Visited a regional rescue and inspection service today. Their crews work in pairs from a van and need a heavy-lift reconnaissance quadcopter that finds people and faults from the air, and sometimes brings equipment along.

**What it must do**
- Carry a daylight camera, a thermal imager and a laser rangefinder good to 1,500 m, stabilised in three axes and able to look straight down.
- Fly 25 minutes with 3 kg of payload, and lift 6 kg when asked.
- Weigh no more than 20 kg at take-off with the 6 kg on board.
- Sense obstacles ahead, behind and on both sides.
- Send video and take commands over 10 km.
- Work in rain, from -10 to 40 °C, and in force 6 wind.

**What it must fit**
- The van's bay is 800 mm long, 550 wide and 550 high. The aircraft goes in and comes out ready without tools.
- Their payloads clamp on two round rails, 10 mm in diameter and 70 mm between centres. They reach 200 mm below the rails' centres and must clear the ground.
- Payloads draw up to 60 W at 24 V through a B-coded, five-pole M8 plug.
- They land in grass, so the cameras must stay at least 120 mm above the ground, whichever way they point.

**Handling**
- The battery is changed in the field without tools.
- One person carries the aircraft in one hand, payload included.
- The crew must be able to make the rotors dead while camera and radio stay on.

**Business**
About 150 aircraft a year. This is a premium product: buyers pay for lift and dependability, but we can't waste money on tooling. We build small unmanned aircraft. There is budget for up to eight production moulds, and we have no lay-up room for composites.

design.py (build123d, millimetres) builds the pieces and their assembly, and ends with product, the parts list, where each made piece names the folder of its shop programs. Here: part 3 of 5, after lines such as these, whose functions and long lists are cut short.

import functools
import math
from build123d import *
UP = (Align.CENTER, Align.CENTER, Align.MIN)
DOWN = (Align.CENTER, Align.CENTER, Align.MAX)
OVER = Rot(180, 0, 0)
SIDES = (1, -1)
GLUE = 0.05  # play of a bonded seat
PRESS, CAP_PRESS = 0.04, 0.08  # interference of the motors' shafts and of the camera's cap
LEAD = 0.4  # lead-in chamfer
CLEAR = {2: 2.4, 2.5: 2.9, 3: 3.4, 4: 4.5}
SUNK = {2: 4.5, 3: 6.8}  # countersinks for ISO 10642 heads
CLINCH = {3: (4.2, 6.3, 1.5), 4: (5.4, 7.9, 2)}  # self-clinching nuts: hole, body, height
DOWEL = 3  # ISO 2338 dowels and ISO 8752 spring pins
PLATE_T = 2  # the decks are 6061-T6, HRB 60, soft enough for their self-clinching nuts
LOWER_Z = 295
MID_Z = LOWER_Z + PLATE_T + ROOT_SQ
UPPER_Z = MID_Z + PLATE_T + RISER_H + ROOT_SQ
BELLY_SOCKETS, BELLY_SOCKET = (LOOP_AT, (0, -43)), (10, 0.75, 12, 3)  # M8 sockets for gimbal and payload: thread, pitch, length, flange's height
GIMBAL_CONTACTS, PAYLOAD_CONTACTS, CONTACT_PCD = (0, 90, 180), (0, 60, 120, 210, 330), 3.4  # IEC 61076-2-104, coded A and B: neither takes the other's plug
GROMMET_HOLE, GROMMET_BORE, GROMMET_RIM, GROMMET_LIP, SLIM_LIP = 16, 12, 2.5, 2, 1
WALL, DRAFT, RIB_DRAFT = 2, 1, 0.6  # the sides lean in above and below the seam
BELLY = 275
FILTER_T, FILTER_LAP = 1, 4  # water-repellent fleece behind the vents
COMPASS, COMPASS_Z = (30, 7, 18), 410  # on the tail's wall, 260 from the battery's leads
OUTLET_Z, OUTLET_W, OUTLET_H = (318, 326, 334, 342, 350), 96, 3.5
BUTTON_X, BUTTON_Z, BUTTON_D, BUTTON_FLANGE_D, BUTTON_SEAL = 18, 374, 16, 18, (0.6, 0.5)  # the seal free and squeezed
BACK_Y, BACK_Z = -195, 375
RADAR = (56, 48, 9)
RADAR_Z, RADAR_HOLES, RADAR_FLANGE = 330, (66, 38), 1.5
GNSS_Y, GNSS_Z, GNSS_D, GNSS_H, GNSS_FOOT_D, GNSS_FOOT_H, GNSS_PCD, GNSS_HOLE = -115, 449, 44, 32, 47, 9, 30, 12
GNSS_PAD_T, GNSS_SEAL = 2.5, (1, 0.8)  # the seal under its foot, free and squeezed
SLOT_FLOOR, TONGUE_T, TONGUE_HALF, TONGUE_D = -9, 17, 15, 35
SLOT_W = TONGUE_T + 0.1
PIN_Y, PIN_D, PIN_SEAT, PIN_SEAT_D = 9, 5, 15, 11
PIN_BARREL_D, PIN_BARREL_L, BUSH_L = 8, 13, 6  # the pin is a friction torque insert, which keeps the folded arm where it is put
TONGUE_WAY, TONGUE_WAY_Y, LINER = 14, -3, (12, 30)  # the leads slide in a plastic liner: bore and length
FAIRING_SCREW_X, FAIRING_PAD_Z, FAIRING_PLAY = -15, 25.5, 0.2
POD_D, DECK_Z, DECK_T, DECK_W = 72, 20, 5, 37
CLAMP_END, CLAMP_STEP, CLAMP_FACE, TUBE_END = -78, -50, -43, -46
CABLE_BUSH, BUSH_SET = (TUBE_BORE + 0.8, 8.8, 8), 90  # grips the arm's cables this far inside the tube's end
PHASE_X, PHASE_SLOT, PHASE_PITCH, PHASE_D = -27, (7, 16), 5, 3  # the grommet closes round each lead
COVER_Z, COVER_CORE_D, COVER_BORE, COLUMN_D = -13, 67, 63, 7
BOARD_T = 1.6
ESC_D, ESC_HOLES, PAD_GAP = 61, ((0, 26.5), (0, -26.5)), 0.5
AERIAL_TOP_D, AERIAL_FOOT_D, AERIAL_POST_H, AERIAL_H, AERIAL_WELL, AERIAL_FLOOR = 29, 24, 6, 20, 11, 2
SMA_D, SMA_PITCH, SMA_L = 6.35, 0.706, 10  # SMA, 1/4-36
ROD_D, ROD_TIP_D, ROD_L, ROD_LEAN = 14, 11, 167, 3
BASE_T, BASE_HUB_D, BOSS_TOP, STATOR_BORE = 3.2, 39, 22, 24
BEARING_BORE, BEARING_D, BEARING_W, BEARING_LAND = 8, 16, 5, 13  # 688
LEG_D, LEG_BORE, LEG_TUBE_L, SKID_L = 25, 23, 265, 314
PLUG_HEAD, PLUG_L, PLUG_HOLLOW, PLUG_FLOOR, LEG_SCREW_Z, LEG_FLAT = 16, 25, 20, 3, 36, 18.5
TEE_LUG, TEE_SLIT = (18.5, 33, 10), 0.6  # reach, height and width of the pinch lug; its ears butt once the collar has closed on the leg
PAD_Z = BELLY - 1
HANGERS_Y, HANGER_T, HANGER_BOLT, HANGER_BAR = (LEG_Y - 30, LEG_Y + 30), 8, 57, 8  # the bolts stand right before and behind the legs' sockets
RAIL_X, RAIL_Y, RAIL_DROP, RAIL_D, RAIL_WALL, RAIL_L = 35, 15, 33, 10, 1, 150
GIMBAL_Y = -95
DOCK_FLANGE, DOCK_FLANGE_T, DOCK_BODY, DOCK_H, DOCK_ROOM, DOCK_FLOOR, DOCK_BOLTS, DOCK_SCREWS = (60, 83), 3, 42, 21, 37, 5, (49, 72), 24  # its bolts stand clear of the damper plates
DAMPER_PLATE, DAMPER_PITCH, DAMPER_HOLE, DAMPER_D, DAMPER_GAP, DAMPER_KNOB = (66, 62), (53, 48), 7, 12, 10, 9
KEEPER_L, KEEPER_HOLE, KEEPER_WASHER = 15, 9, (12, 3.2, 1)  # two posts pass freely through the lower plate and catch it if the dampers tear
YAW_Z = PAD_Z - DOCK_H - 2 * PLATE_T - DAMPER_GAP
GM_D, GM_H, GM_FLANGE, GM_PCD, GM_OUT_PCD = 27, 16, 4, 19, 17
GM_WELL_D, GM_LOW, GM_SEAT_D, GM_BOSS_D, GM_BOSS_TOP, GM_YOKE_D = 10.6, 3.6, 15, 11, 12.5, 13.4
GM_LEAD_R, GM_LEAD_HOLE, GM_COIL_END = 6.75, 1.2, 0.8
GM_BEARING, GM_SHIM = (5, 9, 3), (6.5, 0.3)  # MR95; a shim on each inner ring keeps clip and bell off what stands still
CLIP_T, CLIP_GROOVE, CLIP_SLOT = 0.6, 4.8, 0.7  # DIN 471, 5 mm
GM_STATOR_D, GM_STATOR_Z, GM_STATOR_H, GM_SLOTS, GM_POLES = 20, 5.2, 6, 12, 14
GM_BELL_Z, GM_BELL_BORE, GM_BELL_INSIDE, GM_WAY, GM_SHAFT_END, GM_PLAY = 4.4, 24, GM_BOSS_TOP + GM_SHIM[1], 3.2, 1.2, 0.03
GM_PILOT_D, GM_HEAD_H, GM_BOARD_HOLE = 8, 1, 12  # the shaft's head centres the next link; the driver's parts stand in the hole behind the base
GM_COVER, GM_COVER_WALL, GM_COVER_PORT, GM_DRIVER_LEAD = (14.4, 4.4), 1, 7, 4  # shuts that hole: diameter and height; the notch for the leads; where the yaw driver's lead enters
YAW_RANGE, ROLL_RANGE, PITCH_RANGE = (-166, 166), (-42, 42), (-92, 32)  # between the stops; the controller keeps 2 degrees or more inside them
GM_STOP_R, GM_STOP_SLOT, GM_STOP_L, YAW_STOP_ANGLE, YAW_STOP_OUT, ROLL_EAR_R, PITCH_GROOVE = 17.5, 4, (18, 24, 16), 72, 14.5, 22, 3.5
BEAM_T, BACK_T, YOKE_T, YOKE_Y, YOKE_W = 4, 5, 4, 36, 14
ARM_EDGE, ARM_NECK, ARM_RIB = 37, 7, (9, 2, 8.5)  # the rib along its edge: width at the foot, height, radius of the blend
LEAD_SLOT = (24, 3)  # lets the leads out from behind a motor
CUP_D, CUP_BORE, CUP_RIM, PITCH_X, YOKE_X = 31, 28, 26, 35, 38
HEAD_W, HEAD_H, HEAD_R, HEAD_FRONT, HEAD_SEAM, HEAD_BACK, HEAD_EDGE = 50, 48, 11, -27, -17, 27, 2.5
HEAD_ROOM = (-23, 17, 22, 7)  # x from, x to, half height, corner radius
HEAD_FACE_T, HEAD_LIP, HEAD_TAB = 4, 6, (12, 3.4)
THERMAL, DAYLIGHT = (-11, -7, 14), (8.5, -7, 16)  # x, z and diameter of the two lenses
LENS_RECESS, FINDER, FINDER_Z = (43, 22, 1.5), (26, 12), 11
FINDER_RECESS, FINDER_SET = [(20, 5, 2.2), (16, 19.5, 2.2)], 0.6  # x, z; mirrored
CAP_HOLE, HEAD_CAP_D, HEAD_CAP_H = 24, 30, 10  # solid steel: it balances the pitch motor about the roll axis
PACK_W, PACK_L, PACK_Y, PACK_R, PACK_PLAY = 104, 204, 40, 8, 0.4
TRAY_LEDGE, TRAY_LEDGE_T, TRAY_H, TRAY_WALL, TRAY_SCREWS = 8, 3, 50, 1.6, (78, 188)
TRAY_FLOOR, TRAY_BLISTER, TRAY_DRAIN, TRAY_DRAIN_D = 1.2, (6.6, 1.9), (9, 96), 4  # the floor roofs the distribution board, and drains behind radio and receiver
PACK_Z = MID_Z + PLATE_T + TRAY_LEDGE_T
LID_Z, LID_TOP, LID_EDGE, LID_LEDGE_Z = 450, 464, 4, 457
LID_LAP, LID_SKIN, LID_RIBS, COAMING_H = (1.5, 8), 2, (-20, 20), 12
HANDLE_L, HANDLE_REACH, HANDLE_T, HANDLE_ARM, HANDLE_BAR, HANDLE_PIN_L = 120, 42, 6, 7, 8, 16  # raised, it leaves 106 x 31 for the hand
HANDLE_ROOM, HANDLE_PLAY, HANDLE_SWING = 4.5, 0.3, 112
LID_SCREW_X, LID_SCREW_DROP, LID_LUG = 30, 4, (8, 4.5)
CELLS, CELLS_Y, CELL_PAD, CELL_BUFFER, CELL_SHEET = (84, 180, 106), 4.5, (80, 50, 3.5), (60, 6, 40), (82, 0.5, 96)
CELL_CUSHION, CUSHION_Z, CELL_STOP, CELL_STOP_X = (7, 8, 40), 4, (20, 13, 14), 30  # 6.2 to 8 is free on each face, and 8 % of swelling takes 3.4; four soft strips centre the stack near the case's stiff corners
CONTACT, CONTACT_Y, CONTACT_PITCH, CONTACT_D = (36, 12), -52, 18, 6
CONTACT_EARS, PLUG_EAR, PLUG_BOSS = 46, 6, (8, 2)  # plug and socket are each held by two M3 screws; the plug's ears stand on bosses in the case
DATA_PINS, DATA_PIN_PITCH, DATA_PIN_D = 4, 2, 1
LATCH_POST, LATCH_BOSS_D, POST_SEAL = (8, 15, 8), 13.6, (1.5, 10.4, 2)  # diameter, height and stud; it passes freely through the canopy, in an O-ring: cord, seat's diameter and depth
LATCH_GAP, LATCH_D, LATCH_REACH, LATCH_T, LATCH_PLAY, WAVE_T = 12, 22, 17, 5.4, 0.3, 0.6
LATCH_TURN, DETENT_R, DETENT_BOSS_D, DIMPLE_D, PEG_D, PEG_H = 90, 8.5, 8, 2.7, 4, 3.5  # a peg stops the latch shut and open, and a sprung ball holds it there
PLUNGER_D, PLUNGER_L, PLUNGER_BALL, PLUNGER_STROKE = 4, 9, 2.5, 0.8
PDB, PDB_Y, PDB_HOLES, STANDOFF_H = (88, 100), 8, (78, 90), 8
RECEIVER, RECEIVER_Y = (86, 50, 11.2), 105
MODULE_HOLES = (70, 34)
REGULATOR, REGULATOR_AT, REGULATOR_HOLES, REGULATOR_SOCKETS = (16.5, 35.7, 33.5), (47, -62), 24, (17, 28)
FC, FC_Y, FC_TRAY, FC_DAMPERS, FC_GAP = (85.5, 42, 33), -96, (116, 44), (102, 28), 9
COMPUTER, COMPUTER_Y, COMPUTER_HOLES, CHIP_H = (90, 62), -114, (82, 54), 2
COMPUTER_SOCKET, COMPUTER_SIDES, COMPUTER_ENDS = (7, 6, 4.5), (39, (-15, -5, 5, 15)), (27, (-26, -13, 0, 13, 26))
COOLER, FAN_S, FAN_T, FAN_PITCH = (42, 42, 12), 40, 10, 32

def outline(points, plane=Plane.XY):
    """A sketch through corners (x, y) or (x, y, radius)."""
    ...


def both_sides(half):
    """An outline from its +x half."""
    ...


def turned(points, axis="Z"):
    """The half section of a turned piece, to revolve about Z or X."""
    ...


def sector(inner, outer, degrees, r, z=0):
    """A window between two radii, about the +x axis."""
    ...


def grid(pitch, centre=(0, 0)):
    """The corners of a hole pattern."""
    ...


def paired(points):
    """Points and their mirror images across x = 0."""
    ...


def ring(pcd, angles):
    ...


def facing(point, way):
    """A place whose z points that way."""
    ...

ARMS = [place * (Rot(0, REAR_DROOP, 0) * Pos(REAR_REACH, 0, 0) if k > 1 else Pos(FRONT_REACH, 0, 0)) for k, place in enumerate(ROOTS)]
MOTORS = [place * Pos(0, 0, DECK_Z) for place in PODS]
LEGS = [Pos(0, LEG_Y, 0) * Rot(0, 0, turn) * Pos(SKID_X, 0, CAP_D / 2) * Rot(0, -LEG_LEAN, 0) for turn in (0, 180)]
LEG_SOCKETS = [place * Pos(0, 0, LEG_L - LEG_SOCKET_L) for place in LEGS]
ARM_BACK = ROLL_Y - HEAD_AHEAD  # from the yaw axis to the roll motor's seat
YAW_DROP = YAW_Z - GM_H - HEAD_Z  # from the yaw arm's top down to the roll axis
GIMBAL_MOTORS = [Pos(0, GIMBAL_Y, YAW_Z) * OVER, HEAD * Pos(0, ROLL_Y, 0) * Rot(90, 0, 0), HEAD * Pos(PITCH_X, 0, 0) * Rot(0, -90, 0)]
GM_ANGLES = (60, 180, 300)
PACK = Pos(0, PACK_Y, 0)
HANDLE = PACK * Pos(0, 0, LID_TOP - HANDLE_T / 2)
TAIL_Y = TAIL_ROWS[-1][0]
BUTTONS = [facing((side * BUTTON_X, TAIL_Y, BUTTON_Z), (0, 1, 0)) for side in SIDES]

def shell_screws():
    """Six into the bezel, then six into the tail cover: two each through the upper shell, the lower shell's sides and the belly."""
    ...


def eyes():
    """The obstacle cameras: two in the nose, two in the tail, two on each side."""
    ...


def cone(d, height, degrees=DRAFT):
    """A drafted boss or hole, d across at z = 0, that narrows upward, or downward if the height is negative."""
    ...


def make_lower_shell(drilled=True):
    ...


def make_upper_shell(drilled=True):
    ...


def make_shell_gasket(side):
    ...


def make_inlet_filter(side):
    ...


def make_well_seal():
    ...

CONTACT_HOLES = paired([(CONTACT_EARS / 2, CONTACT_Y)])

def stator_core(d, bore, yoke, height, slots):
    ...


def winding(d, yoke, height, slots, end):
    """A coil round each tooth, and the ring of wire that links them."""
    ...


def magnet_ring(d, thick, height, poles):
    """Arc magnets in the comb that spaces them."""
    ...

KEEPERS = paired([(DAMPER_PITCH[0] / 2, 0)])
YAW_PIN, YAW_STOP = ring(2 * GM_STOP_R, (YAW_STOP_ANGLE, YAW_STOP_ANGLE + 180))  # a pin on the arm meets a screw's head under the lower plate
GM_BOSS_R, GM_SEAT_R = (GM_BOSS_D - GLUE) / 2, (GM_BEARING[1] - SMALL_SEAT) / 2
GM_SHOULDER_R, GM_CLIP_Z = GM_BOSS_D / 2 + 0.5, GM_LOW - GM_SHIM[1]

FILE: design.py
GIMBAL_BASE_PROFILE = [(GM_SEAT_D / 2, 0), (GM_D / 2, 0, 0.3), (GM_D / 2, GM_FLANGE), (GM_SHOULDER_R, GM_FLANGE), (GM_SHOULDER_R, GM_STATOR_Z), (GM_BOSS_R, GM_STATOR_Z), (GM_BOSS_R, GM_BOSS_TOP, 0.2),
                       (GM_SEAT_R, GM_BOSS_TOP, 0.2), (GM_SEAT_R, GM_BOSS_TOP - GM_BEARING[2]), (GM_SEAT_R - 0.5, GM_BOSS_TOP - GM_BEARING[2]), (GM_SEAT_R - 0.5, GM_LOW + GM_BEARING[2]),
                       (GM_SEAT_R, GM_LOW + GM_BEARING[2]), (GM_SEAT_R, GM_LOW), (GM_WELL_D / 2, GM_LOW), (GM_WELL_D / 2, 1), (GM_SEAT_D / 2, 1)]


def make_gimbal_motor_base():
    with BuildPart() as base:
        revolve(turned(GIMBAL_BASE_PROFILE), Axis.Z)
        with Locations(*ring(GM_PCD, GM_ANGLES)):
            Hole(2 / 2)
        with Locations((GM_LEAD_R, 0)):
            Hole(GM_LEAD_HOLE / 2)
    return base.part


GIMBAL_BELL_PROFILE = [(GM_BEARING[0] / 2, GM_BELL_INSIDE), (GM_BELL_BORE / 2, GM_BELL_INSIDE), (GM_BELL_BORE / 2, GM_BELL_Z, 0.3), (GM_D / 2, GM_BELL_Z, 0.3), (GM_D / 2, GM_H, 0.5), (GM_BEARING[0] / 2, GM_H, 0.2)]


def make_gimbal_motor_bell():
    with BuildPart() as bell:
        revolve(turned(GIMBAL_BELL_PROFILE), Axis.Z)
        with Locations(*ring(GM_OUT_PCD, GM_ANGLES)):
            Hole(2 / 2, 2 * GM_H)
    return bell.part


GM_R, GM_PRESS_R = (GM_BEARING[0] - GM_PLAY) / 2, (GM_BEARING[0] + PRESS) / 2  # bonded in the bearings under preload, pressed into the bell up to its head
GIMBAL_SHAFT_PROFILE = [(GM_WAY / 2, GM_SHAFT_END), (GM_R, GM_SHAFT_END, 0.3), (GM_R, GM_CLIP_Z - CLIP_SLOT), (CLIP_GROOVE / 2, GM_CLIP_Z - CLIP_SLOT), (CLIP_GROOVE / 2, GM_CLIP_Z), (GM_R, GM_CLIP_Z),
                        (GM_R, GM_BELL_INSIDE), (GM_PRESS_R, GM_BELL_INSIDE + 0.2), (GM_PRESS_R, GM_H), (GM_PILOT_D / 2 - GLUE, GM_H), (GM_PILOT_D / 2 - GLUE, GM_H + GM_HEAD_H, 0.3), (GM_WAY / 2, GM_H + GM_HEAD_H)]


def make_gimbal_shaft():
    with BuildPart() as shaft:  # hollow, for the camera's lead
        revolve(turned(GIMBAL_SHAFT_PROFILE), Axis.Z)
    return shaft.part


def make_gimbal_stator():
    return stator_core(GM_STATOR_D, GM_BOSS_D, GM_YOKE_D, GM_STATOR_H, GM_SLOTS)


def make_gimbal_winding():
    return winding(GM_STATOR_D, GM_YOKE_D, GM_STATOR_H, GM_SLOTS, GM_COIL_END)


def make_gimbal_magnets():
    with BuildPart() as rotor:
        add(magnet_ring(GM_BELL_BORE - 1, 1.2, GM_STATOR_H + 1, GM_POLES))
        add(tube(GM_BELL_BORE - GLUE, GM_BELL_BORE - 1.2, GM_STATOR_H + 1))
    return rotor.part


def make_encoder_board():
    with BuildPart() as board:  # encoder, driver and socket stand on the side away from the magnet
        add(tube(GM_SEAT_D - 2 * GLUE, 4, 0.8))
        with PolarLocations(GM_BOARD_HOLE / 2 - 2.2, 3, GM_ANGLES[0]):
            Box(3, 3, 1, align=DOWN)
    return board.part


def motor_cover():
    """A cap over a motor's driver board, with a spigot in the hole; z = 0 lies on the link."""
    (d, height), wall, spigot = GM_COVER, GM_COVER_WALL, GM_BOARD_HOLE / 2 - 2 * GLUE
    with BuildPart() as cover:
        revolve(turned([(0, height - wall), (spigot - wall, height - wall), (spigot - wall, -wall), (spigot, -wall, 0.2), (spigot, 0), (d / 2, 0), (d / 2, height, 0.8), (0, height)]), Axis.Z)
    return cover.part


def make_motor_cover():
    with BuildPart() as cover:
        add(motor_cover())
        with Locations((0, 0, GM_COVER[1] - GM_COVER_WALL)):  # the notch goes over the leads, and is filled with silicone
            Box(GM_COVER[0], GM_COVER_PORT, GM_COVER[1], align=(Align.MIN, Align.CENTER, Align.MAX), mode=Mode.SUBTRACT)
    return cover.part


def make_yaw_motor_cover():
    with BuildPart() as cover:  # the leads are sealed in its two holes with silicone
        add(motor_cover())
        with Locations((0, 0, GM_COVER[1])):
            Hole(GM_WAY / 2, GM_COVER_WALL)
            with Locations((GM_DRIVER_LEAD, 0)):
                Hole(GM_WAY / 4, GM_COVER_WALL)
    return cover.part


YAW_PLAN = [(-ARM_NECK, 0), (ARM_NECK, 0), (ARM_NECK + 2, GM_D / 2 + 8, 12), (ARM_EDGE, ARM_BACK - 8, 8), (ARM_EDGE, ARM_BACK + BACK_T), (-ARM_NECK, ARM_BACK + BACK_T)]
YAW_BACK = [(-ARM_NECK, 0), (ARM_EDGE, 0), (ARM_EDGE, -YAW_DROP + 2, 4), (0, -YAW_DROP - 4), (-ARM_NECK, -YAW_DROP)]
YAW_POCKET = [(ARM_NECK, -BEAM_T - 3, 2.2), (ARM_EDGE - 4, -BEAM_T - 3, 2.2), (ARM_EDGE - 4, -YAW_DROP + 5, 2.2), (GM_D / 2 + 4, -YAW_DROP + 5, 2.2), (ARM_NECK, -YAW_DROP + GM_D / 2 + 4, 2.2)]


def make_yaw_arm():
    with BuildPart() as arm:
        with BuildSketch() as plan:
            add(outline(YAW_PLAN))
            Circle(GM_D / 2)
            fillet(plan.vertices().filter_by_position(Axis.Y, 5, GM_D / 2), 4.5)
        extrude(amount=BEAM_T, dir=(0, 0, -1))
        with BuildSketch(Plane.XZ.offset(-ARM_BACK)) as back:
            add(outline(YAW_BACK))
            with Locations((0, -YAW_DROP)):
                Circle(GM_D / 2)
            fillet(back.vertices().filter_by(lambda v: abs(math.hypot(v.X, v.Y + YAW_DROP) - GM_D / 2) < 0.01 and abs(v.Y + YAW_DROP) > 0.1), 4.5)
        extrude(amount=BACK_T, dir=(0, 1, 0))
        with BuildPart(mode=Mode.PRIVATE) as rib:
            with Locations((ARM_EDGE - ARM_RIB[0], ARM_BACK, 0)):
                Box(*ARM_RIB[:2], YAW_DROP, align=(Align.MIN, Align.MAX, Align.MAX))
                Cylinder(ARM_RIB[2], YAW_DROP, align=(Align.CENTER, Align.MAX, Align.MAX), mode=Mode.SUBTRACT)
            extrude(back.sketch, amount=ARM_RIB[1], dir=(0, -1, 0), mode=Mode.INTERSECT)
        add(rib.part)
        extrude(outline(YAW_POCKET, Plane.XZ.offset(-ARM_BACK - BACK_T)), amount=BACK_T - 2, dir=(0, -1, 0), mode=Mode.SUBTRACT)
        with Locations(Pos(0, 0, -BEAM_T) * OVER):
            Hole(GM_PILOT_D / 2, BEAM_T)
            with Locations(*ring(GM_OUT_PCD, GM_ANGLES)):
                CounterSinkHole(CLEAR[2] / 2, SUNK[2] / 2, BEAM_T, 90)
        with BuildSketch():
            SlotCenterPoint((0, LEAD_SLOT[0] / 2), (0, LEAD_SLOT[0]), LEAD_SLOT[1])
        extrude(amount=-BEAM_T, mode=Mode.SUBTRACT)
        with Locations(YAW_PIN):
            Hole(DOWEL / 2, BEAM_T)
        with Locations(Pos(0, ARM_BACK + BACK_T, -YAW_DROP) * Rot(-90, 0, 0)):
            Hole(GM_BOARD_HOLE / 2, BACK_T)
            with Locations((0, -GM_STOP_R)):
                Hole(DOWEL / 2, BACK_T)
            with Locations(*ring(GM_PCD, GM_ANGLES)):
                CounterSinkHole(CLEAR[2] / 2, SUNK[2] / 2, BACK_T, 90)
    return arm.part


def lollipop(plane, d, length):
    """A round eye on a strap that runs along the plane's x."""
    with BuildSketch(plane) as shape:
        Circle(d / 2)
        Rectangle(length, YOKE_W, align=(Align.MIN, Align.CENTER))
        fillet(shape.vertices().filter_by_position(Axis.X, 1, d / 2), 5.5)
    return shape.sketch


def stop_slot(plane, first, last):
    """The arc in which a stop pin runs between these angles."""
    short = math.degrees((GM_STOP_SLOT - DOWEL) / 2 / GM_STOP_R)
    with BuildLine() as path:
        CenterArc((0, 0), GM_STOP_R, first + short, last - first - 2 * short)
    with BuildSketch(plane) as slot:
        SlotArc(path.wire(), GM_STOP_SLOT)
    return slot.sketch


def roll_strap():
    """The strap on the roll motor, with an ear for the stop's slot."""
    with BuildSketch(Plane.XZ.offset(-YOKE_Y)) as strap:
        Circle(ROLL_EAR_R)
        Polygon((-GM_D / 2, 0), (ROLL_EAR_R, 0), (ROLL_EAR_R, ROLL_EAR_R + 1), (3 - ROLL_EAR_R, ROLL_EAR_R + 1), align=None, mode=Mode.INTERSECT)
        Circle(GM_D / 2)
        Rectangle(YOKE_X, YOKE_W, align=(Align.MIN, Align.CENTER))
        fillet(strap.vertices().filter_by(lambda v: abs(abs(v.Y) - YOKE_W / 2) < 0.01 and v.X < ROLL_EAR_R), 5.5)
    return strap.sketch


def make_roll_yoke():
    with BuildPart() as yoke:
        extrude(roll_strap(), amount=YOKE_T, dir=(0, 1, 0))
        extrude(stop_slot(Plane.XZ.offset(-YOKE_Y), 90 - ROLL_RANGE[1], 90 - ROLL_RANGE[0]), amount=YOKE_T, dir=(0, 1, 0), mode=Mode.SUBTRACT)
        extrude(lollipop(Plane.YZ.offset(YOKE_X), CUP_D, YOKE_Y + YOKE_T), amount=YOKE_T, dir=(-1, 0, 0))
        with Locations(Plane.YZ.offset(CUP_RIM)):  # the cup round the pitch motor
            Cylinder(CUP_D / 2, YOKE_X - CUP_RIM, align=UP)
            Cylinder(CUP_BORE / 2, PITCH_X - CUP_RIM, align=UP, mode=Mode.SUBTRACT)
        with Locations(Pos(0, YOKE_Y, 0) * Rot(90, 0, 0)):
            Hole(GM_PILOT_D / 2, YOKE_T)
            with Locations(*ring(GM_OUT_PCD, GM_ANGLES)):
                CounterSinkHole(CLEAR[2] / 2, SUNK[2] / 2, YOKE_T, 90)
        with BuildSketch(Plane.XZ.offset(-YOKE_Y)):
            SlotCenterPoint((LEAD_SLOT[0] / 2, 0), (LEAD_SLOT[0], 0), LEAD_SLOT[1])
        extrude(amount=-YOKE_T, mode=Mode.SUBTRACT)
        with Locations(Pos(YOKE_X, 0, 0) * Rot(0, -90, 0) * OVER):
            Hole(GM_BOARD_HOLE / 2, YOKE_T)
            with Locations(*ring(GM_PCD, GM_ANGLES)):
                CounterSinkHole(CLEAR[2] / 2, SUNK[2] / 2, YOKE_T, 90)
        with Locations(Plane.YZ.offset(YOKE_X) * Pos(GM_STOP_R, 0)):
            Hole(DOWEL / 2, YOKE_T)
    return yoke.part


def head_room(y, inset=0):
    x0, x1, half, r = HEAD_ROOM
    return outline([(x, z, r - inset) for x, z in ((x0 + inset, inset - half), (x1 - inset, inset - half), (x1 - inset, half - inset), (x0 + inset, half - inset))], Plane.XZ.offset(-y))


HEAD_SCREWS = [facing((0, HEAD_SEAM + HEAD_LIP / 2 + 0.3, side * HEAD_H / 2), (0, 0, side)) for side in SIDES]
PITCH_SEAT = Pos(HEAD_ROOM[1], 0, 0) * Rot(0, -90, 0)


def make_camera_body():
    with BuildPart() as body:
        with BuildSketch(Plane.XZ.offset(-HEAD_SEAM)):
            RectangleRounded(HEAD_W, HEAD_H, HEAD_R)
        extrude(amount=HEAD_SEAM - HEAD_BACK)
        chamfer(body.edges().group_by(Axis.Y)[-1], HEAD_EDGE + 0.5)
        extrude(head_room(HEAD_SEAM), amount=HEAD_BACK - HEAD_SEAM - 3, dir=(0, 1, 0), mode=Mode.SUBTRACT)
        with Locations(Plane.YZ.offset(PITCH_X - GM_H)):  # the pitch motor's seat
            Cylinder(CUP_BORE / 2, GM_H, align=UP, mode=Mode.SUBTRACT)
            Hole(GM_PILOT_D / 2, 3)
        extrude(stop_slot(Plane.YZ.offset(HEAD_W / 2), *PITCH_RANGE), amount=PITCH_GROOVE, dir=(-1, 0, 0), mode=Mode.SUBTRACT)
        with Locations(PITCH_SEAT), Locations(*ring(GM_OUT_PCD, GM_ANGLES)):
            CounterSinkHole(CLEAR[2] / 2, SUNK[2] / 2, 3, 90)
        with Locations(Plane.YZ.offset(-HEAD_W / 2)):  # its screws are reached from the other side
            Hole(CAP_HOLE / 2, HEAD_R)
        with Locations(*HEAD_SCREWS):
            CounterSinkHole(CLEAR[2] / 2, SUNK[2] / 2, 3, 90)
    return body.part


def make_camera_face():
    with BuildPart() as face:
        with BuildSketch(Plane.XZ.offset(-HEAD_SEAM)):
            RectangleRounded(HEAD_W, HEAD_H, HEAD_R)
        extrude(amount=HEAD_SEAM - HEAD_FRONT)
        chamfer(face.edges().group_by(Axis.Y)[0], HEAD_EDGE)
        with BuildSketch(Plane.XZ.offset(-HEAD_SEAM)):  # tabs that locate it and take its screws
            with Locations(*[(0, side * (HEAD_ROOM[2] - GLUE - HEAD_TAB[1] / 2)) for side in SIDES]):
                Rectangle(*HEAD_TAB)
        extrude(amount=-HEAD_LIP)
        extrude(head_room(HEAD_SEAM, HEAD_TAB[1] + GLUE), amount=HEAD_SEAM - HEAD_FRONT - HEAD_FACE_T - 2, dir=(0, -1, 0), mode=Mode.SUBTRACT)
        with BuildSketch(Plane.XZ.offset(-HEAD_FRONT)):
            with Locations(((THERMAL[0] + DAYLIGHT[0]) / 2 + 1, THERMAL[1])):
                SlotOverall(*LENS_RECESS[:2])
        extrude(amount=-LENS_RECESS[2], mode=Mode.SUBTRACT)
        extrude(outline(both_sides(FINDER_RECESS), Plane.XZ.offset(-HEAD_FRONT)), amount=FINDER_SET, dir=(0, 1, 0), mode=Mode.SUBTRACT)
        with BuildSketch(Plane.XZ.offset(-HEAD_FRONT)):
            for x, z, d in (THERMAL, DAYLIGHT):
                with Locations((x, z)):
                    Circle(d / 2)
            with Locations((0, FINDER_Z)):
                RectangleRounded(*FINDER, 2.2)
        extrude(amount=HEAD_FRONT - HEAD_SEAM, mode=Mode.SUBTRACT)
        with Locations(*HEAD_SCREWS):
            Hole(2 / 2, HEAD_H / 2 - HEAD_ROOM[2] + HEAD_TAB[1] + 1)
    return face.part


HEAD_CAP_PROFILE = [(0, -2), ((CAP_HOLE + CAP_PRESS) / 2, -2, LEAD), ((CAP_HOLE + CAP_PRESS) / 2, 0), (HEAD_CAP_D / 2, 0), (HEAD_CAP_D / 2, HEAD_CAP_H, 2), (0, HEAD_CAP_H)]


def make_camera_cap():
    with BuildPart() as cap:
        revolve(turned(HEAD_CAP_PROFILE), Axis.Z)
    return cap.part


def sensor(d, barrel, body, depth):
    """A camera module that looks along +z: a lens barrel below z = 0 with its glass sunk in, on a square body."""
    with BuildPart() as module:
        Cylinder(d / 2, barrel, align=DOWN)
        with Locations((0, 0, -barrel)):
            Box(body, body, depth, align=DOWN)
        Cone(0.25 * d, 0.42 * d, 0.1 * d, align=DOWN, mode=Mode.SUBTRACT)
        with Locations((0, 0, -0.3 * d)):
            Sphere(0.28 * d)
    return module.part


SENSOR_Y = HEAD_FRONT + LENS_RECESS[2] + 0.5
SENSOR_BARREL = HEAD_SEAM - SENSOR_Y


def make_rangefinder():
    with BuildPart() as finder:
        with BuildSketch():
            RectangleRounded(FINDER[0] - 2 * GLUE, FINDER[1] - 2 * GLUE, 2.2)
        extrude(amount=-40)
    return finder.part


# ================================================================ Battery

def pack_plan(z, grow=0, draft=DRAFT):
    """The pack's outline at that height; the case narrows downward from the lid."""
    grow -= max(LID_Z - z, 0) * math.tan(math.radians(draft))
    with BuildSketch(Plane.XY.offset(z)) as plan:
        RectangleRounded(PACK_W + 2 * grow, PACK_L + 2 * grow, PACK_R + grow)
    return plan.sketch


LID_SCREWS = [Rot(0, 0, turn) * Pos(x, PACK_L / 2 - 0.15, LID_Z - LID_SCREW_DROP) * Rot(-90, 0, 0) for turn in (0, 180) for x in (LID_SCREW_X, -LID_SCREW_X)]


PLUG_SCREWS = [Pos(x, y - PACK_Y, PACK_Z) * OVER for x, y in CONTACT_HOLES]


def case_room():
    """The inside of the case, with the two bosses under the plug's ears."""
    with BuildPart() as inside:
        extrude(pack_plan(LID_Z, -WALL), amount=PACK_Z + WALL - LID_Z, taper=DRAFT)
        with Locations(*[(x, y - PACK_Y, PACK_Z + WALL) for x, y in CONTACT_HOLES]):
            add(cone(*PLUG_BOSS), mode=Mode.SUBTRACT)
    return inside.part


def make_battery_case(drilled=True):
    with BuildPart() as case:
        extrude(pack_plan(LID_Z), amount=PACK_Z - LID_Z, taper=DRAFT)
        fillet(case.edges().group_by(Axis.Z)[0], 2)
        add(case_room(), mode=Mode.SUBTRACT)
        with Locations(*PLUG_SCREWS):
            CounterSinkHole(CLEAR[3] / 2, SUNK[3] / 2, WALL + PLUG_BOSS[1], 90)
        with Locations((0, CONTACT_Y - PACK_Y, PACK_Z)):
            Box(CONTACT[0] - 4, CONTACT[1] - 3, 3 * WALL, mode=Mode.SUBTRACT)
        if drilled:
            with Locations(*LID_SCREWS):
                CounterSinkHole(CLEAR[2] / 2, SUNK[2] / 2, WALL, 90)
    return case.part


HANDLE_FLOOR = LID_TOP - HANDLE_T / 2 - HANDLE_ROOM


def make_battery_lid():
    half, pivot = HANDLE_L / 2 + HANDLE_PLAY, LID_TOP - HANDLE_T / 2
    ledges, from_pivot = [(0, side * (PACK_L / 2 + LATCH_GAP)) for side in SIDES], (Align.MIN, Align.CENTER)
    with BuildPart() as lid:
        extrude(pack_plan(LID_Z), amount=LID_TOP - LID_Z)
        chamfer(lid.edges().group_by(Axis.Z)[-1], LID_EDGE)
        with BuildPart(mode=Mode.PRIVATE) as hollow:  # its underside, less what stays round the recess, the pins and the ledges
            extrude(pack_plan(LID_Z, -WALL - LID_LAP[0]), amount=LID_TOP - LID_Z - LID_SKIN)
            chamfer(hollow.edges().group_by(Axis.Z)[-1], LID_EDGE / 2)
            with BuildSketch(Plane.XY.offset(HANDLE_FLOOR - WALL)):
                with Locations((-HANDLE_ROOM - WALL, 0)):
                    Rectangle(PACK_W, 2 * (half + WALL), align=from_pivot)
                Rectangle(2 * (HANDLE_ROOM + WALL), 2 * (half + HANDLE_PIN_L - HANDLE_ARM + WALL))
                with Locations(*[(0, y) for y in LID_RIBS]):
                    Rectangle(PACK_W, WALL)
                with Locations(*ledges):
                    Circle(LATCH_REACH + 1 + WALL)
            extrude(amount=LID_TOP - LID_Z, mode=Mode.SUBTRACT)
        add(hollow.part, mode=Mode.SUBTRACT)
        with BuildSketch(Plane.XY.offset(HANDLE_FLOOR)):  # the handle's recess is open to the side, for a fingertip and the rain
            with Locations((-HANDLE_ROOM, 0)):
                Rectangle(PACK_W, 2 * half, align=from_pivot)
        extrude(amount=LID_TOP - LID_Z, mode=Mode.SUBTRACT)
        with Locations(*[(HANDLE_REACH / 2, side * (half - HANDLE_ARM / 2), HANDLE_FLOOR) for side in SIDES]):  # the handle lies on two pads
            Box(HANDLE_BAR, HANDLE_ARM, HANDLE_ROOM - HANDLE_T / 2, align=UP)
        with Locations(facing((0, 0, pivot), (0, 1, 0))):
            Hole((DOWEL + HANDLE_PLAY) / 2, half + HANDLE_PIN_L - HANDLE_ARM)
        with Locations(*[(x, y, LID_LEDGE_Z - LATCH_PLAY) for x, y in ledges]):  # ledges for the latches
            Cylinder(LATCH_REACH + 1, 10, align=UP, mode=Mode.SUBTRACT)
        with BuildPart(mode=Mode.PRIVATE) as lap:  # enters the case and takes its four screws
            extrude(pack_plan(LID_Z, -WALL - 0.2), amount=-LID_LAP[1], taper=DRAFT)
            with BuildSketch(Plane.XY.offset(LID_Z)):
                RectangleRounded(PACK_W - 2 * (WALL + LID_LAP[0]), PACK_L - 2 * (WALL + LID_LAP[0]), PACK_R - WALL - LID_LAP[0])
                with Locations(*grid((2 * LID_SCREW_X, PACK_L - 2 * WALL))):
                    Rectangle(LID_LUG[0], 2 * LID_LUG[1], mode=Mode.SUBTRACT)
            extrude(amount=-LID_LAP[1], mode=Mode.SUBTRACT)
            with Locations(*LID_SCREWS):
                Hole(3 / 2, WALL + LID_LUG[1])
        add(lap.part)
    return lid.part


def make_battery_handle():
    heel, outer, inner, bar = -HANDLE_T / 2, HANDLE_L / 2, HANDLE_L / 2 - HANDLE_ARM, HANDLE_REACH - HANDLE_BAR
    half = [(heel, inner), (bar, inner, 6), (bar, -inner, 6), (heel, -inner), (heel, -outer), (HANDLE_REACH, -outer, 12), (HANDLE_REACH, outer, 12), (heel, outer)]
    with BuildPart() as handle:
        extrude(outline(half), amount=HANDLE_T / 2, both=True)
        with Locations(Plane.XZ):
            Hole(DOWEL / 2, HANDLE_L)
    return handle.part


def make_battery_tray():
    foot, (head_d, head_h), socket = MID_Z + PLATE_T, TRAY_BLISTER, (0, CONTACT_Y - PACK_Y)
    heads, drains = [(x, y - PACK_Y, foot) for x, y in CONTACT_HOLES + grid(MODULE_HOLES, (0, RECEIVER_Y))], [(x, y, foot) for x, y in paired([TRAY_DRAIN])]
    with BuildPart() as tray:
        extrude(pack_plan(foot, PACK_PLAY + TRAY_WALL), amount=TRAY_H, taper=-DRAFT)
        extrude(pack_plan(PACK_Z, PACK_PLAY), amount=TRAY_H, taper=-DRAFT, mode=Mode.SUBTRACT)
        with BuildSketch(Plane.XY.offset(PACK_Z)):  # a pan between the ledges, with a collar round the socket and blisters over the deck's screws
            RectangleRounded(PACK_W - 2 * TRAY_LEDGE, PACK_L - 4, 4)
            with Locations(socket):
                SlotOverall(*[size + 2 * (PACK_PLAY + TRAY_FLOOR) for size in CONTACT], mode=Mode.SUBTRACT)
            with Locations(*[spot[:2] for spot in heads]):
                Circle(head_d / 2 + TRAY_FLOOR, mode=Mode.SUBTRACT)
        extrude(amount=TRAY_FLOOR - TRAY_LEDGE_T, mode=Mode.SUBTRACT)
        with Locations(*heads):
            Cylinder(head_d / 2, head_h, align=UP, mode=Mode.SUBTRACT)
        with Locations(*drains):  # spouts that reach through the deck
            Cylinder(TRAY_DRAIN_D / 2 + TRAY_FLOOR, 2 * PLATE_T, align=DOWN)
            Hole(TRAY_DRAIN_D / 2, 2 * PLATE_T)
        with BuildSketch(Plane.XY.offset(foot)):
            with Locations(socket):
                SlotOverall(*[size + 2 * PACK_PLAY for size in CONTACT])
            with Locations(*grid(TRAY_SCREWS)):
                Circle(CLEAR[3] / 2)
        extrude(amount=TRAY_LEDGE_T, mode=Mode.SUBTRACT)
        with BuildSketch(Plane.YZ):  # cooling windows
            with Locations((0, foot + TRAY_H / 2 + 2)), GridLocations(58, 0, 3, 1):
                RectangleRounded(46, TRAY_H - 22, 6)
        extrude(amount=PACK_W, both=True, mode=Mode.SUBTRACT)
        with BuildSketch(Plane.XZ):
            with Locations((0, foot + TRAY_H / 2 + 2)):
                RectangleRounded(70, TRAY_H - 22, 6)
        extrude(amount=-PACK_L, mode=Mode.SUBTRACT)
        loft([pack_plan(foot + TRAY_H - 3, PACK_PLAY - 0.1), pack_plan(foot + TRAY_H, PACK_PLAY + 0.7)], mode=Mode.SUBTRACT)  # lead-in
    return tray.part


def make_battery_latch():
    with BuildPart() as latch:
        with BuildSketch():
            Circle(LATCH_D / 2)
            with Locations((0, LATCH_REACH / 2 - 2)):
                SlotOverall(LATCH_REACH + 4, 11, rotation=90)
        extrude(amount=LATCH_T)
        levels = latch.edges().group_by(Axis.Z)
        chamfer(levels[0] + levels[-1], 0.8)  # the lower one leads it up onto the lid's ledge
        Hole(2.65)
        with Locations(Rot(0, 0, -LATCH_TURN / 2)):  # the notch for the peg
            add(extrude(sector(DETENT_R - PEG_D / 2 - LATCH_PLAY, LATCH_D, LATCH_TURN + 2 * math.degrees(math.asin(PEG_D / 2 / DETENT_R)), 0.5), amount=LATCH_T, dir=(0, 0, 1), mode=Mode.PRIVATE), mode=Mode.SUBTRACT)
        with Locations(*ring(2 * DETENT_R, (180, 180 - LATCH_TURN))):  # dimples for the ball, shut and open
            Cone(DIMPLE_D / 2, 0, DIMPLE_D / 2, align=UP, mode=Mode.SUBTRACT)
    return latch.part


def make_battery_plug():
    with BuildPart() as plug:
        Box(*CONTACT, 14, align=UP)
        with Locations((0, 0, PLUG_BOSS[1])):
            Box(CONTACT_EARS + PLUG_BOSS[0], PLUG_BOSS[0], PLUG_EAR, align=UP)
        with Locations(*paired([(CONTACT_EARS / 2, 0)])):
            Hole(3 / 2)
        with Locations(*paired([(CONTACT_PITCH / 2, 0)])):
            Hole(CONTACT_D / 2, 11)
        with GridLocations(DATA_PIN_PITCH, 0, DATA_PINS, 1):
            Hole(DATA_PIN_D / 2, 11)
    return plug.part


def make_battery_socket():
    with BuildPart() as socket:  # z = 0 lies against the middle deck's underside
        Box(CONTACT_EARS + PLUG_BOSS[0], CONTACT[1], 6, align=DOWN)
        with BuildSketch():
            SlotOverall(*CONTACT)
        extrude(amount=PLATE_T + 2)
        with Locations(*paired([(CONTACT_PITCH / 2, 0)])):
            Cylinder(CONTACT_D / 2 - 0.02, PACK_Z + WALL + 10 - MID_Z, align=UP)
            Cylinder(CONTACT_D / 2 + 0.5, 10, align=DOWN)
        with GridLocations(DATA_PIN_PITCH, 0, DATA_PINS, 1):  # shorter, so that they meet last
            Cylinder(DATA_PIN_D / 2 - 0.02, PACK_Z + WALL + 6 - MID_Z, align=UP)
        with Locations(*[(x, 0) for x, _ in CONTACT_HOLES]):
            Hole(3 / 2)
    return socket.part


# ================================================================ Bought parts

def tube(d, bore, length):
    with BuildPart() as part:
        with BuildSketch():
            Circle(d / 2)
            Circle(bore / 2, mode=Mode.SUBTRACT)
        extrude(amount=length)
    return part.part


def bearing_ring(d, bore, width, outer):
    """One ring of a ball bearing, with its seat's edges broken."""
    edge = [0.06 * width]
    with BuildPart() as part:
        revolve(turned([(bore / 2, 0, *edge * (not outer)), (d / 2, 0, *edge * outer), (d / 2, width, *edge * outer), (bore / 2, width, *edge * (not outer))]), Axis.Z)
    return part.part


def block(size):
    with BuildPart() as part:
        Box(*size, align=UP)
    return part.part


@functools.cache
def screw(kind, d, length):
    """ISO 4762 cap, ISO 7380 button, ISO 10642 countersunk, or a pan head thread-forming screw."""
    r = d / 2
    head = {"cap": {2: 3.8, 2.5: 4.5, 3: 5.5, 4: 7}.get(d), "button": 1.9 * d, "sunk": 2.24 * d, "tapping": 1.9 * d}[kind] / 2
    top = {"cap": d, "button": 0.55 * d, "sunk": 0, "tapping": 0.83 * d}[kind]
    crown = {"cap": [(r, 0), (head, 0), (head, top, 0.1 * d)], "button": [(r, 0), (head, 0), (head, 0.15 * top), (0.8 * head, 0.62 * top), (0.45 * head, top)],
             "sunk": [(r, r - head), (head, 0)], "tapping": [(r, 0), (head, 0), (head, 0.5 * top), (0.65 * head, top)]}[kind]
    tip = [(0.1 * d, -length), (r, 0.8 * d - length)] if kind == "tapping" else [(r, -length, 0.12 * d)]
    with BuildPart() as part:
        revolve(turned([(0, -length), *tip, *crown, (0, top)]), Axis.Z)
        with BuildSketch(Plane.XY.offset(top)):
            RegularPolygon((0.4 if kind == "cap" else 0.31) * d, 6, major_radius=False)
        extrude(amount=-(0.55 if kind == "cap" else 0.35) * d, mode=Mode.SUBTRACT)
    return part.part


def hex_nut(flats, bore, height):
    with BuildPart() as nut:
        with BuildSketch():
            RegularPolygon(flats / 2, 6, major_radius=False)
            Circle(bore / 2, mode=Mode.SUBTRACT)
        extrude(amount=height)
    return nut.part


def make_lock_nut():
    with BuildPart() as nut:  # ISO 10511, M3
        add(hex_nut(5.5, 3, 2.4))
        with Locations((0, 0, 2.4)):
            Cone(2.6, 2.2, 1.6, align=UP)
        Hole(3 / 2)
    return nut.part


def make_clinch_nut(d):
    hole, body, height = CLINCH[d]
    with BuildPart() as nut:
        Cylinder(body / 2, height, align=UP)
        Cylinder(hole / 2, 0.9, align=DOWN)
        Hole(d / 2)
    return nut.part


def make_insert(d, length):
    with BuildPart() as insert:
        Cylinder((d + 1) / 2, length, align=DOWN)
        Hole(d / 2)
    return insert.part


def make_dowel(length):
    with BuildPart() as pin:
        revolve(turned([(0, 0), (DOWEL / 2, 0, 0.3), (DOWEL / 2, length, 0.3), (0, length)]), Axis.Z)
    return pin.part


def make_spring_pin(length):
    with BuildPart() as pin:  # ISO 8752, about its middle
        revolve(turned([(0.9, -length / 2), (DOWEL / 2, -length / 2, 0.3), (DOWEL / 2, length / 2, 0.3), (0.9, length / 2)]), Axis.Z)
        Box(DOWEL, 0.36, length, align=(Align.MIN, Align.CENTER, Align.CENTER), mode=Mode.SUBTRACT)
    return pin.part


def make_hinge_barrel():
    top = -SLOT_W / 2
    with BuildPart() as barrel:  # knurled, in the fork's lower cheek
        revolve(turned([(0, top - PIN_BARREL_L), (PIN_BARREL_D / 2, top - PIN_BARREL_L, 0.6), (PIN_BARREL_D / 2, top, LEAD), (PIN_D / 2, top), (PIN_D / 2, top - PIN_BARREL_L + 2), (0, top - PIN_BARREL_L + 2)]), Axis.Z)
    return barrel.part


def make_hinge_pin():
    foot, journal = -SLOT_W / 2 - PIN_BARREL_L + 2, PIN_D / 2 - 0.015
    with BuildPart() as pin:  # knurled in the tongue; its tip runs in the upper cheek's bush
        revolve(turned([(0, foot), (journal, foot), (journal, -TONGUE_T / 2), (PIN_D / 2, -TONGUE_T / 2), (PIN_D / 2, 0), (journal, 0), (journal, PIN_SEAT, 0.5), (0, PIN_SEAT)]), Axis.Z)
    return pin.part


def make_cable_liner():
    bore, length = LINER
    with BuildPart() as liner:
        revolve(outline([(bore / 2, 0, 0.7), (TONGUE_WAY / 2, 0), (TONGUE_WAY / 2, length), (bore / 2, length, 0.7)], Plane.XZ), Axis.Z)
    return liner.part


def make_plunger_body():
    r, ball, lip = PLUNGER_D / 2, PLUNGER_BALL / 2, 0.15
    with BuildPart() as body:  # its nose is at z = 0
        revolve(turned([(0, -PLUNGER_L), (r, -PLUNGER_L, 0.3), (r, 0, 0.3), (ball - 0.01, 0), (ball - 0.01, -lip), (ball + 0.05, -lip), (ball + 0.05, -0.6 * PLUNGER_L), (0, -0.6 * PLUNGER_L)]), Axis.Z)
        with Locations((0, 0, -PLUNGER_L)):
            Box(PLUNGER_D, 0.6, 0.7, align=UP, mode=Mode.SUBTRACT)
    return body.part


def make_plunger_ball():
    with BuildPart() as ball:
        with Locations((0, 0, PLUNGER_STROKE - PLUNGER_BALL / 2)):
            Sphere(PLUNGER_BALL / 2)
    return ball.part


def make_belly_socket(contacts):
    d, _, length, flange = BELLY_SOCKET
    with BuildPart() as socket:  # M8; the plug comes from +z; housing and insert are one solid
        revolve(turned([(0, -length), (d / 2, -length, LEAD), (d / 2, 0), (6.5, 0), (6.5, flange, 0.5), (4, flange), (4, -4), (2.7, -4), (2.7, flange), (0, flange)]), Axis.Z)
        with Locations(*[(x, y, flange) for x, y in ring(CONTACT_PCD, contacts)]):
            Hole(0.5, 2 * flange)
    return socket.part

def make_latch_post():
    d, height, stud = LATCH_POST
    with BuildPart() as post:  # z = 0 is its top
        revolve(turned([(0, -height - stud), (2, -height - stud, LEAD), (2, -height), (d / 2, -height), (d / 2, 0, LEAD), (0, 0)]), Axis.Z)
        Hole(4 / 2, stud)
        with Locations(*paired([(d / 2, 0, -height + 1)])):  # spanner flats
            Box(1, d, 4, align=UP, mode=Mode.SUBTRACT)
    return post.part


def make_circlip():
    with BuildPart() as clip:
        with BuildSketch():
            with Locations((0, 0.2)):
                Circle(CLIP_GROOVE / 2 + 0.9)
            with Locations((0, -3)):
                RectangleRounded(4.2, 3, 0.5)
            Circle(CLIP_GROOVE / 2, mode=Mode.SUBTRACT)
            Rectangle(0.8, 6, align=(Align.CENTER, Align.MAX), mode=Mode.SUBTRACT)
            with Locations(*paired([(1.25, -3.6)])):
                Circle(0.5, mode=Mode.SUBTRACT)
        extrude(amount=CLIP_T)
    return clip.part


def make_oring(bore, cord):
    with BuildPart() as oring:
        Torus((bore + cord) / 2, cord / 2)
    return oring.part


def make_grommet(size, bore, rim=GROMMET_RIM, panel=PLATE_T, lip=GROMMET_LIP, blind=False):
    hole, edge = size / 2, size / 2 + rim
    with BuildPart() as grommet:
        revolve(turned([(bore / 2, -lip, 0.25 * lip), (edge, -lip, 0.4 * lip), (edge, 0), (hole, 0), (hole, panel), (edge, panel), (edge, panel + lip, 0.4 * lip),
                        (bore / 2, panel + lip, 0.25 * lip)]), Axis.Z)
        if blind:
            Cylinder(bore / 2, 0.6 * lip, align=DOWN)
    return grommet.part


def make_phase_grommet():
    width, length = PHASE_SLOT
    with BuildPart() as grommet:
        for z, height, grow in ((0, DECK_T, 0), (-SLIM_LIP, SLIM_LIP, SLIM_LIP), (DECK_T, SLIM_LIP, SLIM_LIP)):
            with BuildSketch(Plane.XY.offset(z)):
                SlotOverall(length + 2 * grow, width + 2 * grow, rotation=90)
            extrude(amount=height)
        with GridLocations(0, PHASE_PITCH, 1, 3):
            Hole(PHASE_D / 2)
    return grommet.part


def make_damper(gap, foot):
    """A hollow rubber ball with a neck and a knob at each end; z = 0 is the lower plate's top."""
    neck, knob, ball, top = DAMPER_HOLE / 2, DAMPER_KNOB / 2, DAMPER_D / 2, gap + PLATE_T
    with BuildPart() as damper:
        revolve(outline([(2, -PLATE_T - foot), (knob, -PLATE_T - foot, 1.2), (knob, -PLATE_T), (neck, -PLATE_T), (neck, 0), (ball, 0, 1.4), (ball, gap, 1.4), (neck, gap), (neck, top),
                         (knob, top), (knob, top + 2.5, 1.2), (2, top + 2.5), (2, gap - 1), (ball - 1.6, gap / 2, 2), (2, 1)], Plane.XZ), Axis.Z)
    return damper.part


def make_avionics_damper():
    """A thin-walled barrel that gives by bulging; z = 0 is the lower plate's top."""
    neck, knob, ball, top, wall, foot = DAMPER_HOLE / 2, DAMPER_KNOB / 2, DAMPER_D / 2 + 0.7, FC_GAP + PLATE_T, 0.8, 2.5
    with BuildPart() as damper:
        revolve(outline([(2, -PLATE_T - foot), (knob, -PLATE_T - foot, 1.2), (knob, -PLATE_T), (neck, -PLATE_T), (neck, 0), (knob, 0), (knob, wall), (ball, FC_GAP / 2, 4), (knob, FC_GAP - wall), (knob, FC_GAP),
                         (neck, FC_GAP), (neck, top), (knob, top), (knob, top + foot, 1.2), (2, top + foot), (2, FC_GAP - wall), (knob - wall - 0.1, FC_GAP - wall), (ball - wall - 0.1, FC_GAP / 2, 4 - wall),
                         (knob - wall - 0.1, wall), (2, wall)], Plane.XZ), Axis.Z)
    return damper.part


def make_satellite_antenna():
    with BuildPart() as antenna:
        revolve(outline([(0, -GNSS_PAD_T - 5), (4, -GNSS_PAD_T - 5), (4, 0), (GNSS_FOOT_D / 2, 0), (GNSS_FOOT_D / 2 - 0.8, GNSS_FOOT_H), (GNSS_D / 2, GNSS_FOOT_H), (GNSS_D / 2, GNSS_H, 2.5), (0, GNSS_H)], Plane.XZ), Axis.Z)
        with Locations(*ring(GNSS_PCD, GM_ANGLES)):
            Hole(3 / 2, 7)
    return antenna.part


def make_sma_jack():
    with BuildPart() as jack:  # z = 0 seats on the floor of the antenna base
        with BuildSketch():
            RegularPolygon(4, 6, major_radius=False)
        extrude(amount=2)
        Cylinder(2, 9, align=UP)
        Cylinder(SMA_D / 2, SMA_L, align=DOWN)
    return jack.part


def make_rod_antenna():
    neck = 4
    with BuildPart() as antenna:  # its knuckle is set a little outward
        with Locations(Pos(0, 0, -neck) * Rot(0, -ROD_LEAN, 0)):
            add(revolve(outline([(0, 0), (ROD_D / 2, 0, 1), (ROD_D / 2, -9), (ROD_D / 2 - 0.5, -9.5), (ROD_D / 2, -10), (ROD_D / 2, -25), (ROD_D / 2 - 0.5, -25.5), (ROD_D / 2, -26),
                                 (ROD_TIP_D / 2, neck - ROD_L, 4.5), (0, neck - ROD_L)], Plane.XZ), Axis.Z, mode=Mode.PRIVATE))
        Cylinder(5, neck + 1, align=DOWN)
        Hole(SMA_D / 2, SMA_L - AERIAL_FLOOR - 1)
    return antenna.part


def make_thumb_screw():
    with BuildPart() as part:
        Cylinder(8, 3.5, align=UP)
        with PolarLocations(8, 24):
            Box(0.8, 0.8, 8, rotation=(0, 0, 45), mode=Mode.SUBTRACT)
        Cylinder(4 / 2, 16, align=DOWN)
    return part.part


def make_shoulder_screw():
    with BuildPart() as part:
        revolve(turned([(0, -7), (2, -7, 0.4), (2, 0), (2.5, 0), (2.5, 6), (4.5, 6), (4.5, 9, 0.4), (0, 9)]), Axis.Z)
        with BuildSketch(Plane.XY.offset(9)):
            RegularPolygon(1.25, 6, major_radius=False)
        extrude(amount=-2, mode=Mode.SUBTRACT)
    return part.part


def make_button_body():
    with BuildPart() as body:
        revolve(turned([(0, -26), (7, -26), (7, -15), (BUTTON_D / 2, -15), (BUTTON_D / 2, 0), (BUTTON_FLANGE_D / 2, 0), (BUTTON_FLANGE_D / 2, 2, 0.8), (6.1, 2), (6.1, -3.1), (0, -3.1)]), Axis.Z)
        with Locations(*paired([(4, 0, -26)])):
            Box(0.5, 2.8, 7, align=DOWN)
    return body.part


def make_button_cap():
    with BuildPart() as cap:
        revolve(turned([(0, -0.5), (6, -0.5), (6, 2.3, 0.3), (0, 2.3)]), Axis.Z)
    return cap.part


def module(size, holes, sockets):
    """A boxed unit on z = 0, with M3 holes in its foot and keyed sockets (x, side) or (x, side, height) in its front and back."""
    with BuildPart() as box:
        with BuildSketch():
            RectangleRounded(*size[:2], 3)
        extrude(amount=size[2])
        chamfer(box.edges().group_by(Axis.Z)[-1], 1)
        with Locations(*holes):
            Hole(3 / 2, 6)
        with Locations(*[(x, side * size[1] / 2, *(z or [size[2] / 2])) for x, side, *z in sockets]):
            Box(9, 8, 4.5, mode=Mode.SUBTRACT)
    return box.part


def make_regulator():
    return module(REGULATOR, [(0, side * REGULATOR_HOLES / 2) for side in SIDES], [(0, side, z) for side in SIDES for z in REGULATOR_SOCKETS])


def make_computer():
    with BuildPart() as board:
        with BuildSketch():
            RectangleRounded(*COMPUTER, 3)
            with Locations(*grid(COMPUTER_HOLES)):
                Circle(1.6, mode=Mode.SUBTRACT)
        extrude(amount=BOARD_T)
        with Locations((0, 0, BOARD_T)):
            Box(24, 24, CHIP_H, align=UP)
            with Locations(*[(side * COMPUTER_SIDES[0], y) for side in SIDES for y in COMPUTER_SIDES[1]], *[(x, side * COMPUTER_ENDS[0]) for side in SIDES for x in COMPUTER_ENDS[1]]):  # keyed sockets
                Box(*COMPUTER_SOCKET, align=UP)
    return board.part


def make_cooler():
    with BuildPart() as cooler:
        Box(*COOLER, align=UP)
        with Locations((0, 0, 2.5)), GridLocations(3.6, 0, 7, 1):
            Box(2.4, COOLER[1], COOLER[2], align=UP, mode=Mode.SUBTRACT)
        with Locations(*[(x, y, COOLER[2]) for x, y in grid((FAN_PITCH, FAN_PITCH))]):
            Hole(3 / 2, 8)
    return cooler.part


def make_fan_frame():
    with BuildPart() as frame:
        with BuildSketch():
            RectangleRounded(FAN_S, FAN_S, 3.4)
            Circle(FAN_S / 2 - 1.3, mode=Mode.SUBTRACT)
            with Locations(*grid((FAN_PITCH, FAN_PITCH))):
                Circle(1.75, mode=Mode.SUBTRACT)
        extrude(amount=FAN_T)
        Cylinder(10.5, 2, align=UP)
        with PolarLocations(14.5, 3, -90):
            Box(9.5, 3.5, 2, align=UP)
    return frame.part


def make_fan_rotor():
    with BuildPart() as rotor:
        with Locations((0, 0, 6)):
            Cylinder(10.5, 7.2)
            with PolarLocations(13.5, 7):
                Box(8, 8, 0.8, rotation=(40, 0, 0))
    return rotor.part


def make_radar():
    with BuildPart() as radar:  # it looks along -z
        Box(*RADAR, align=UP)
        with BuildSketch():
            RectangleRounded(RADAR_HOLES[0] + 8, RADAR[1], 3)
            with Locations(*grid(RADAR_HOLES)):
                Circle(1.6, mode=Mode.SUBTRACT)
        extrude(amount=RADAR_FLANGE)
    return radar.part


def make_cells():
    with BuildPart() as cells:
        Box(*CELLS, align=UP)
        with Locations((0, 0, CELLS[2])), GridLocations(CELLS[0] / 12, 0, 11, 1):  # twelve pouches side by side
            Box(0.8, CELLS[1], 3, mode=Mode.SUBTRACT)
    return cells.part


def make_distribution_board():
    with BuildPart() as board:
        with BuildSketch():
            RectangleRounded(*PDB, 4)
            with Locations(*grid(PDB_HOLES)):
                Circle(1.6, mode=Mode.SUBTRACT)
        extrude(amount=BOARD_T)
    return board.part


# ================================================================ Assembly

def at(place, x=0, y=0, z=0):
    return list((place * Pos(x, y, z)).position)


def way(place, x=0, y=0, z=0):
    return list((place * Pos(x, y, z)).position - place.position)


def each(piece, places):
    return [place * piece for place in places]


def level(points, z, over=False, on=Pos()):
    """Places at one height, upright or turned over."""
    return [on * Pos(x, y, z) * (OVER if over else Pos()) for x, y in points]


def within(parents, places):
    return [parent * place for parent in parents for place in places]


def lifted(parents, z):
    return within(parents, [Pos(0, 0, z)])


def named(piece, *numbers):
    return [f"{piece}-{n}" for n in numbers]


def share(piece, count, k=0):
    """The k-th set of so many copies."""
    return named(piece, *range(k * count + 1, (k + 1) * count + 1))


LOWER_TOP, MID_TOP, UPPER_TOP = LOWER_Z + PLATE_T, MID_Z + PLATE_T, UPPER_Z + PLATE_T
FC_Z = MID_TOP + FC_GAP
PDB_Z, COMPUTER_Z = LOWER_Z + STANDOFF_H, UPPER_Z + STANDOFF_H
COOLER_AT = Pos(0, COMPUTER_Y, COMPUTER_Z + BOARD_T + CHIP_H)
FAN_AT = COOLER_AT * Pos(0, 0, COOLER[2])
RADAR_AT = Pos(0, BACK_Y + WALL, RADAR_Z) * Rot(-90, 0, 0)
GNSS_AT, GNSS_FOOT = Pos(0, GNSS_Y, GNSS_Z), Pos(0, GNSS_Y, GNSS_Z + GNSS_SEAL[1])
COMPASS_AT = Pos(0, TAIL_Y - WALL - COMPASS[1] / 2, COMPASS_Z - COMPASS[2] / 2)
YAW_ARM = Pos(0, GIMBAL_Y, YAW_Z - GM_H)
ESC_Z = COVER_Z + PAD_GAP
CELLS_Z = PACK_Z + WALL
CASE_WALL, BUFFER_DROP = Pos(0, PACK_L / 2 - WALL, LID_Z) * Rot(-DRAFT, 0, 0), 94  # the case's rear wall, on which the foam sticks
BMS, BMS_Y, BMS_Z = (70, 5, 56), CELLS_Y - CELLS[1] / 2 - CELL_SHEET[1] - 2.5, CELLS_Z + 24
VIDEO_BOARD, GIMBAL_BOARD = (34, 5, 34), (30, 30, 6)
TO_NOSE, TO_TAIL = Rot(90, 0, 0), Rot(-90, 0, 0)
SWITCHES = lifted(BUTTONS, BUTTON_SEAL[1])
OUTLET_FILTER = (OUTLET_W + 2 * FILTER_LAP, FILTER_T, OUTLET_Z[-1] - OUTLET_Z[0] + OUTLET_H + 2 * FILTER_LAP)
SKID_ENDS = within(LEGS, [Pos(0, -SKID_L / 2, 0) * TO_NOSE, Pos(0, SKID_L / 2, 0) * TO_TAIL])
TEE_SCREWS = within(LEGS, [Pos(TEE_LUG[0], 0, TEE_LUG[1]) * TO_NOSE])
THUMBS = within(LEG_SOCKETS, [facing((-LEG_FLAT, 0, LEG_SCREW_Z), (-1, 0, 0))])
HANGERS = [Pos(0, y, PAD_Z) * TO_NOSE for y in HANGERS_Y]
RAIL_SCREW_L = 10
RAIL_SCREWS = within(HANGERS, [facing((side * (RAIL_X + RAIL_D / 2 + RAIL_SCREW_L), -RAIL_DROP, 0), (side, 0, 0)) for side in SIDES])
FAIRING_SCREWS = within(ARMS, [Pos(FAIRING_SCREW_X, 0, FAIRING_PAD_Z), Pos(FAIRING_SCREW_X, 0, -FAIRING_PAD_Z) * OVER])
MOTOR_BEARINGS = within(MOTORS, [Pos(), Pos(0, 0, BOSS_TOP - BEARING_W)])
GIMBAL_BEARINGS = within(GIMBAL_MOTORS, [Pos(0, 0, GM_LOW), Pos(0, 0, GM_BOSS_TOP - GM_BEARING[2])])
GM_GRIPS = ((PLATE_T, BEAM_T), (BACK_T, YOKE_T), (YOKE_X - PITCH_X, PITCH_X - GM_H - HEAD_ROOM[1]))  # what each motor's base and bell screws pass
GM_BASE_SCREWS = [level(ring(GM_PCD, GM_ANGLES), -grip[0], True, place) for place, grip in zip(GIMBAL_MOTORS, GM_GRIPS)]
GM_BELL_SCREWS = [level(ring(GM_OUT_PCD, GM_ANGLES), GM_H + grip[1], False, place) for place, grip in zip(GIMBAL_MOTORS, GM_GRIPS)]
GIMBAL_SHIMS = within(GIMBAL_MOTORS, [Pos(0, 0, GM_CLIP_Z), Pos(0, 0, GM_BOSS_TOP)])
PLATE_Z = PAD_Z - DOCK_H - PLATE_T  # the upper damper plate's underside
KEEPER_FEET, YAW_STOP_AT = level(KEEPERS, PLATE_Z - KEEPER_L, on=Pos(0, GIMBAL_Y, 0)), Pos(0, GIMBAL_Y, YAW_Z) * Pos(*YAW_STOP, 0)
OUTLETS = level(BELLY_SOCKETS, BELLY, True)
HANDLE_PINS = within([HANDLE], [facing((0, side * (HANDLE_L / 2 - HANDLE_ARM), 0), (0, side, 0)) for side in SIDES])
CELL_STOPS = within([PACK * Pos(side * CELL_STOP_X, CELLS_Y - CELLS[1] / 2 - CELL_SHEET[1], 0) for side in SIDES],  # the upper two are tipped forward to reach further, as the case widens
                    [Pos(0, -CELL_STOP[1] / 2, CELLS_Z + PLUG_BOSS[1] + PLUG_EAR + 1), Pos(0, 0, BMS_Z + BMS[2] + 1 + CELL_STOP[1] / 2) * TO_NOSE])
CELL_CUSHIONS = level(grid((CELLS[0] + CELL_CUSHION[0], CELLS[1] - CELL_CUSHION[1] - 2), (0, CELLS_Y)), CELLS_Z + CUSHION_Z, on=PACK)
MOTOR_COVERS = [place * Pos(0, 0, -grip[0]) * OVER * Rot(0, 0, turn) for place, grip, turn in zip(GIMBAL_MOTORS, GM_GRIPS, (0, -90, -90))]  # each opens toward its leads
BUSH_X = TUBE_END - BUSH_SET - CABLE_BUSH[2]

if __name__ == "__main__":
    SHELL_SCREWS, EYES = shell_screws(), eyes()
    assembly = Compound(children=[
        Pos() * make_lower_shell(),  # Lower shell-1
        Pos() * make_upper_shell(),  # Upper shell-1
        Pos() * make_shell_gasket(1),  # Left gasket-1
        Pos() * make_shell_gasket(-1),  # Right gasket-1
        PACK * make_well_seal(),  # Well seal-1
        Pos() * make_inlet_filter(1),  # Left inlet filter-1
        Pos() * make_inlet_filter(-1),  # Right inlet filter-1
        Pos(0, TAIL_Y - WALL - FILTER_T / 2, OUTLET_Z[0] - OUTLET_H / 2 - FILTER_LAP) * block(OUTLET_FILTER),  # Outlet filter-1
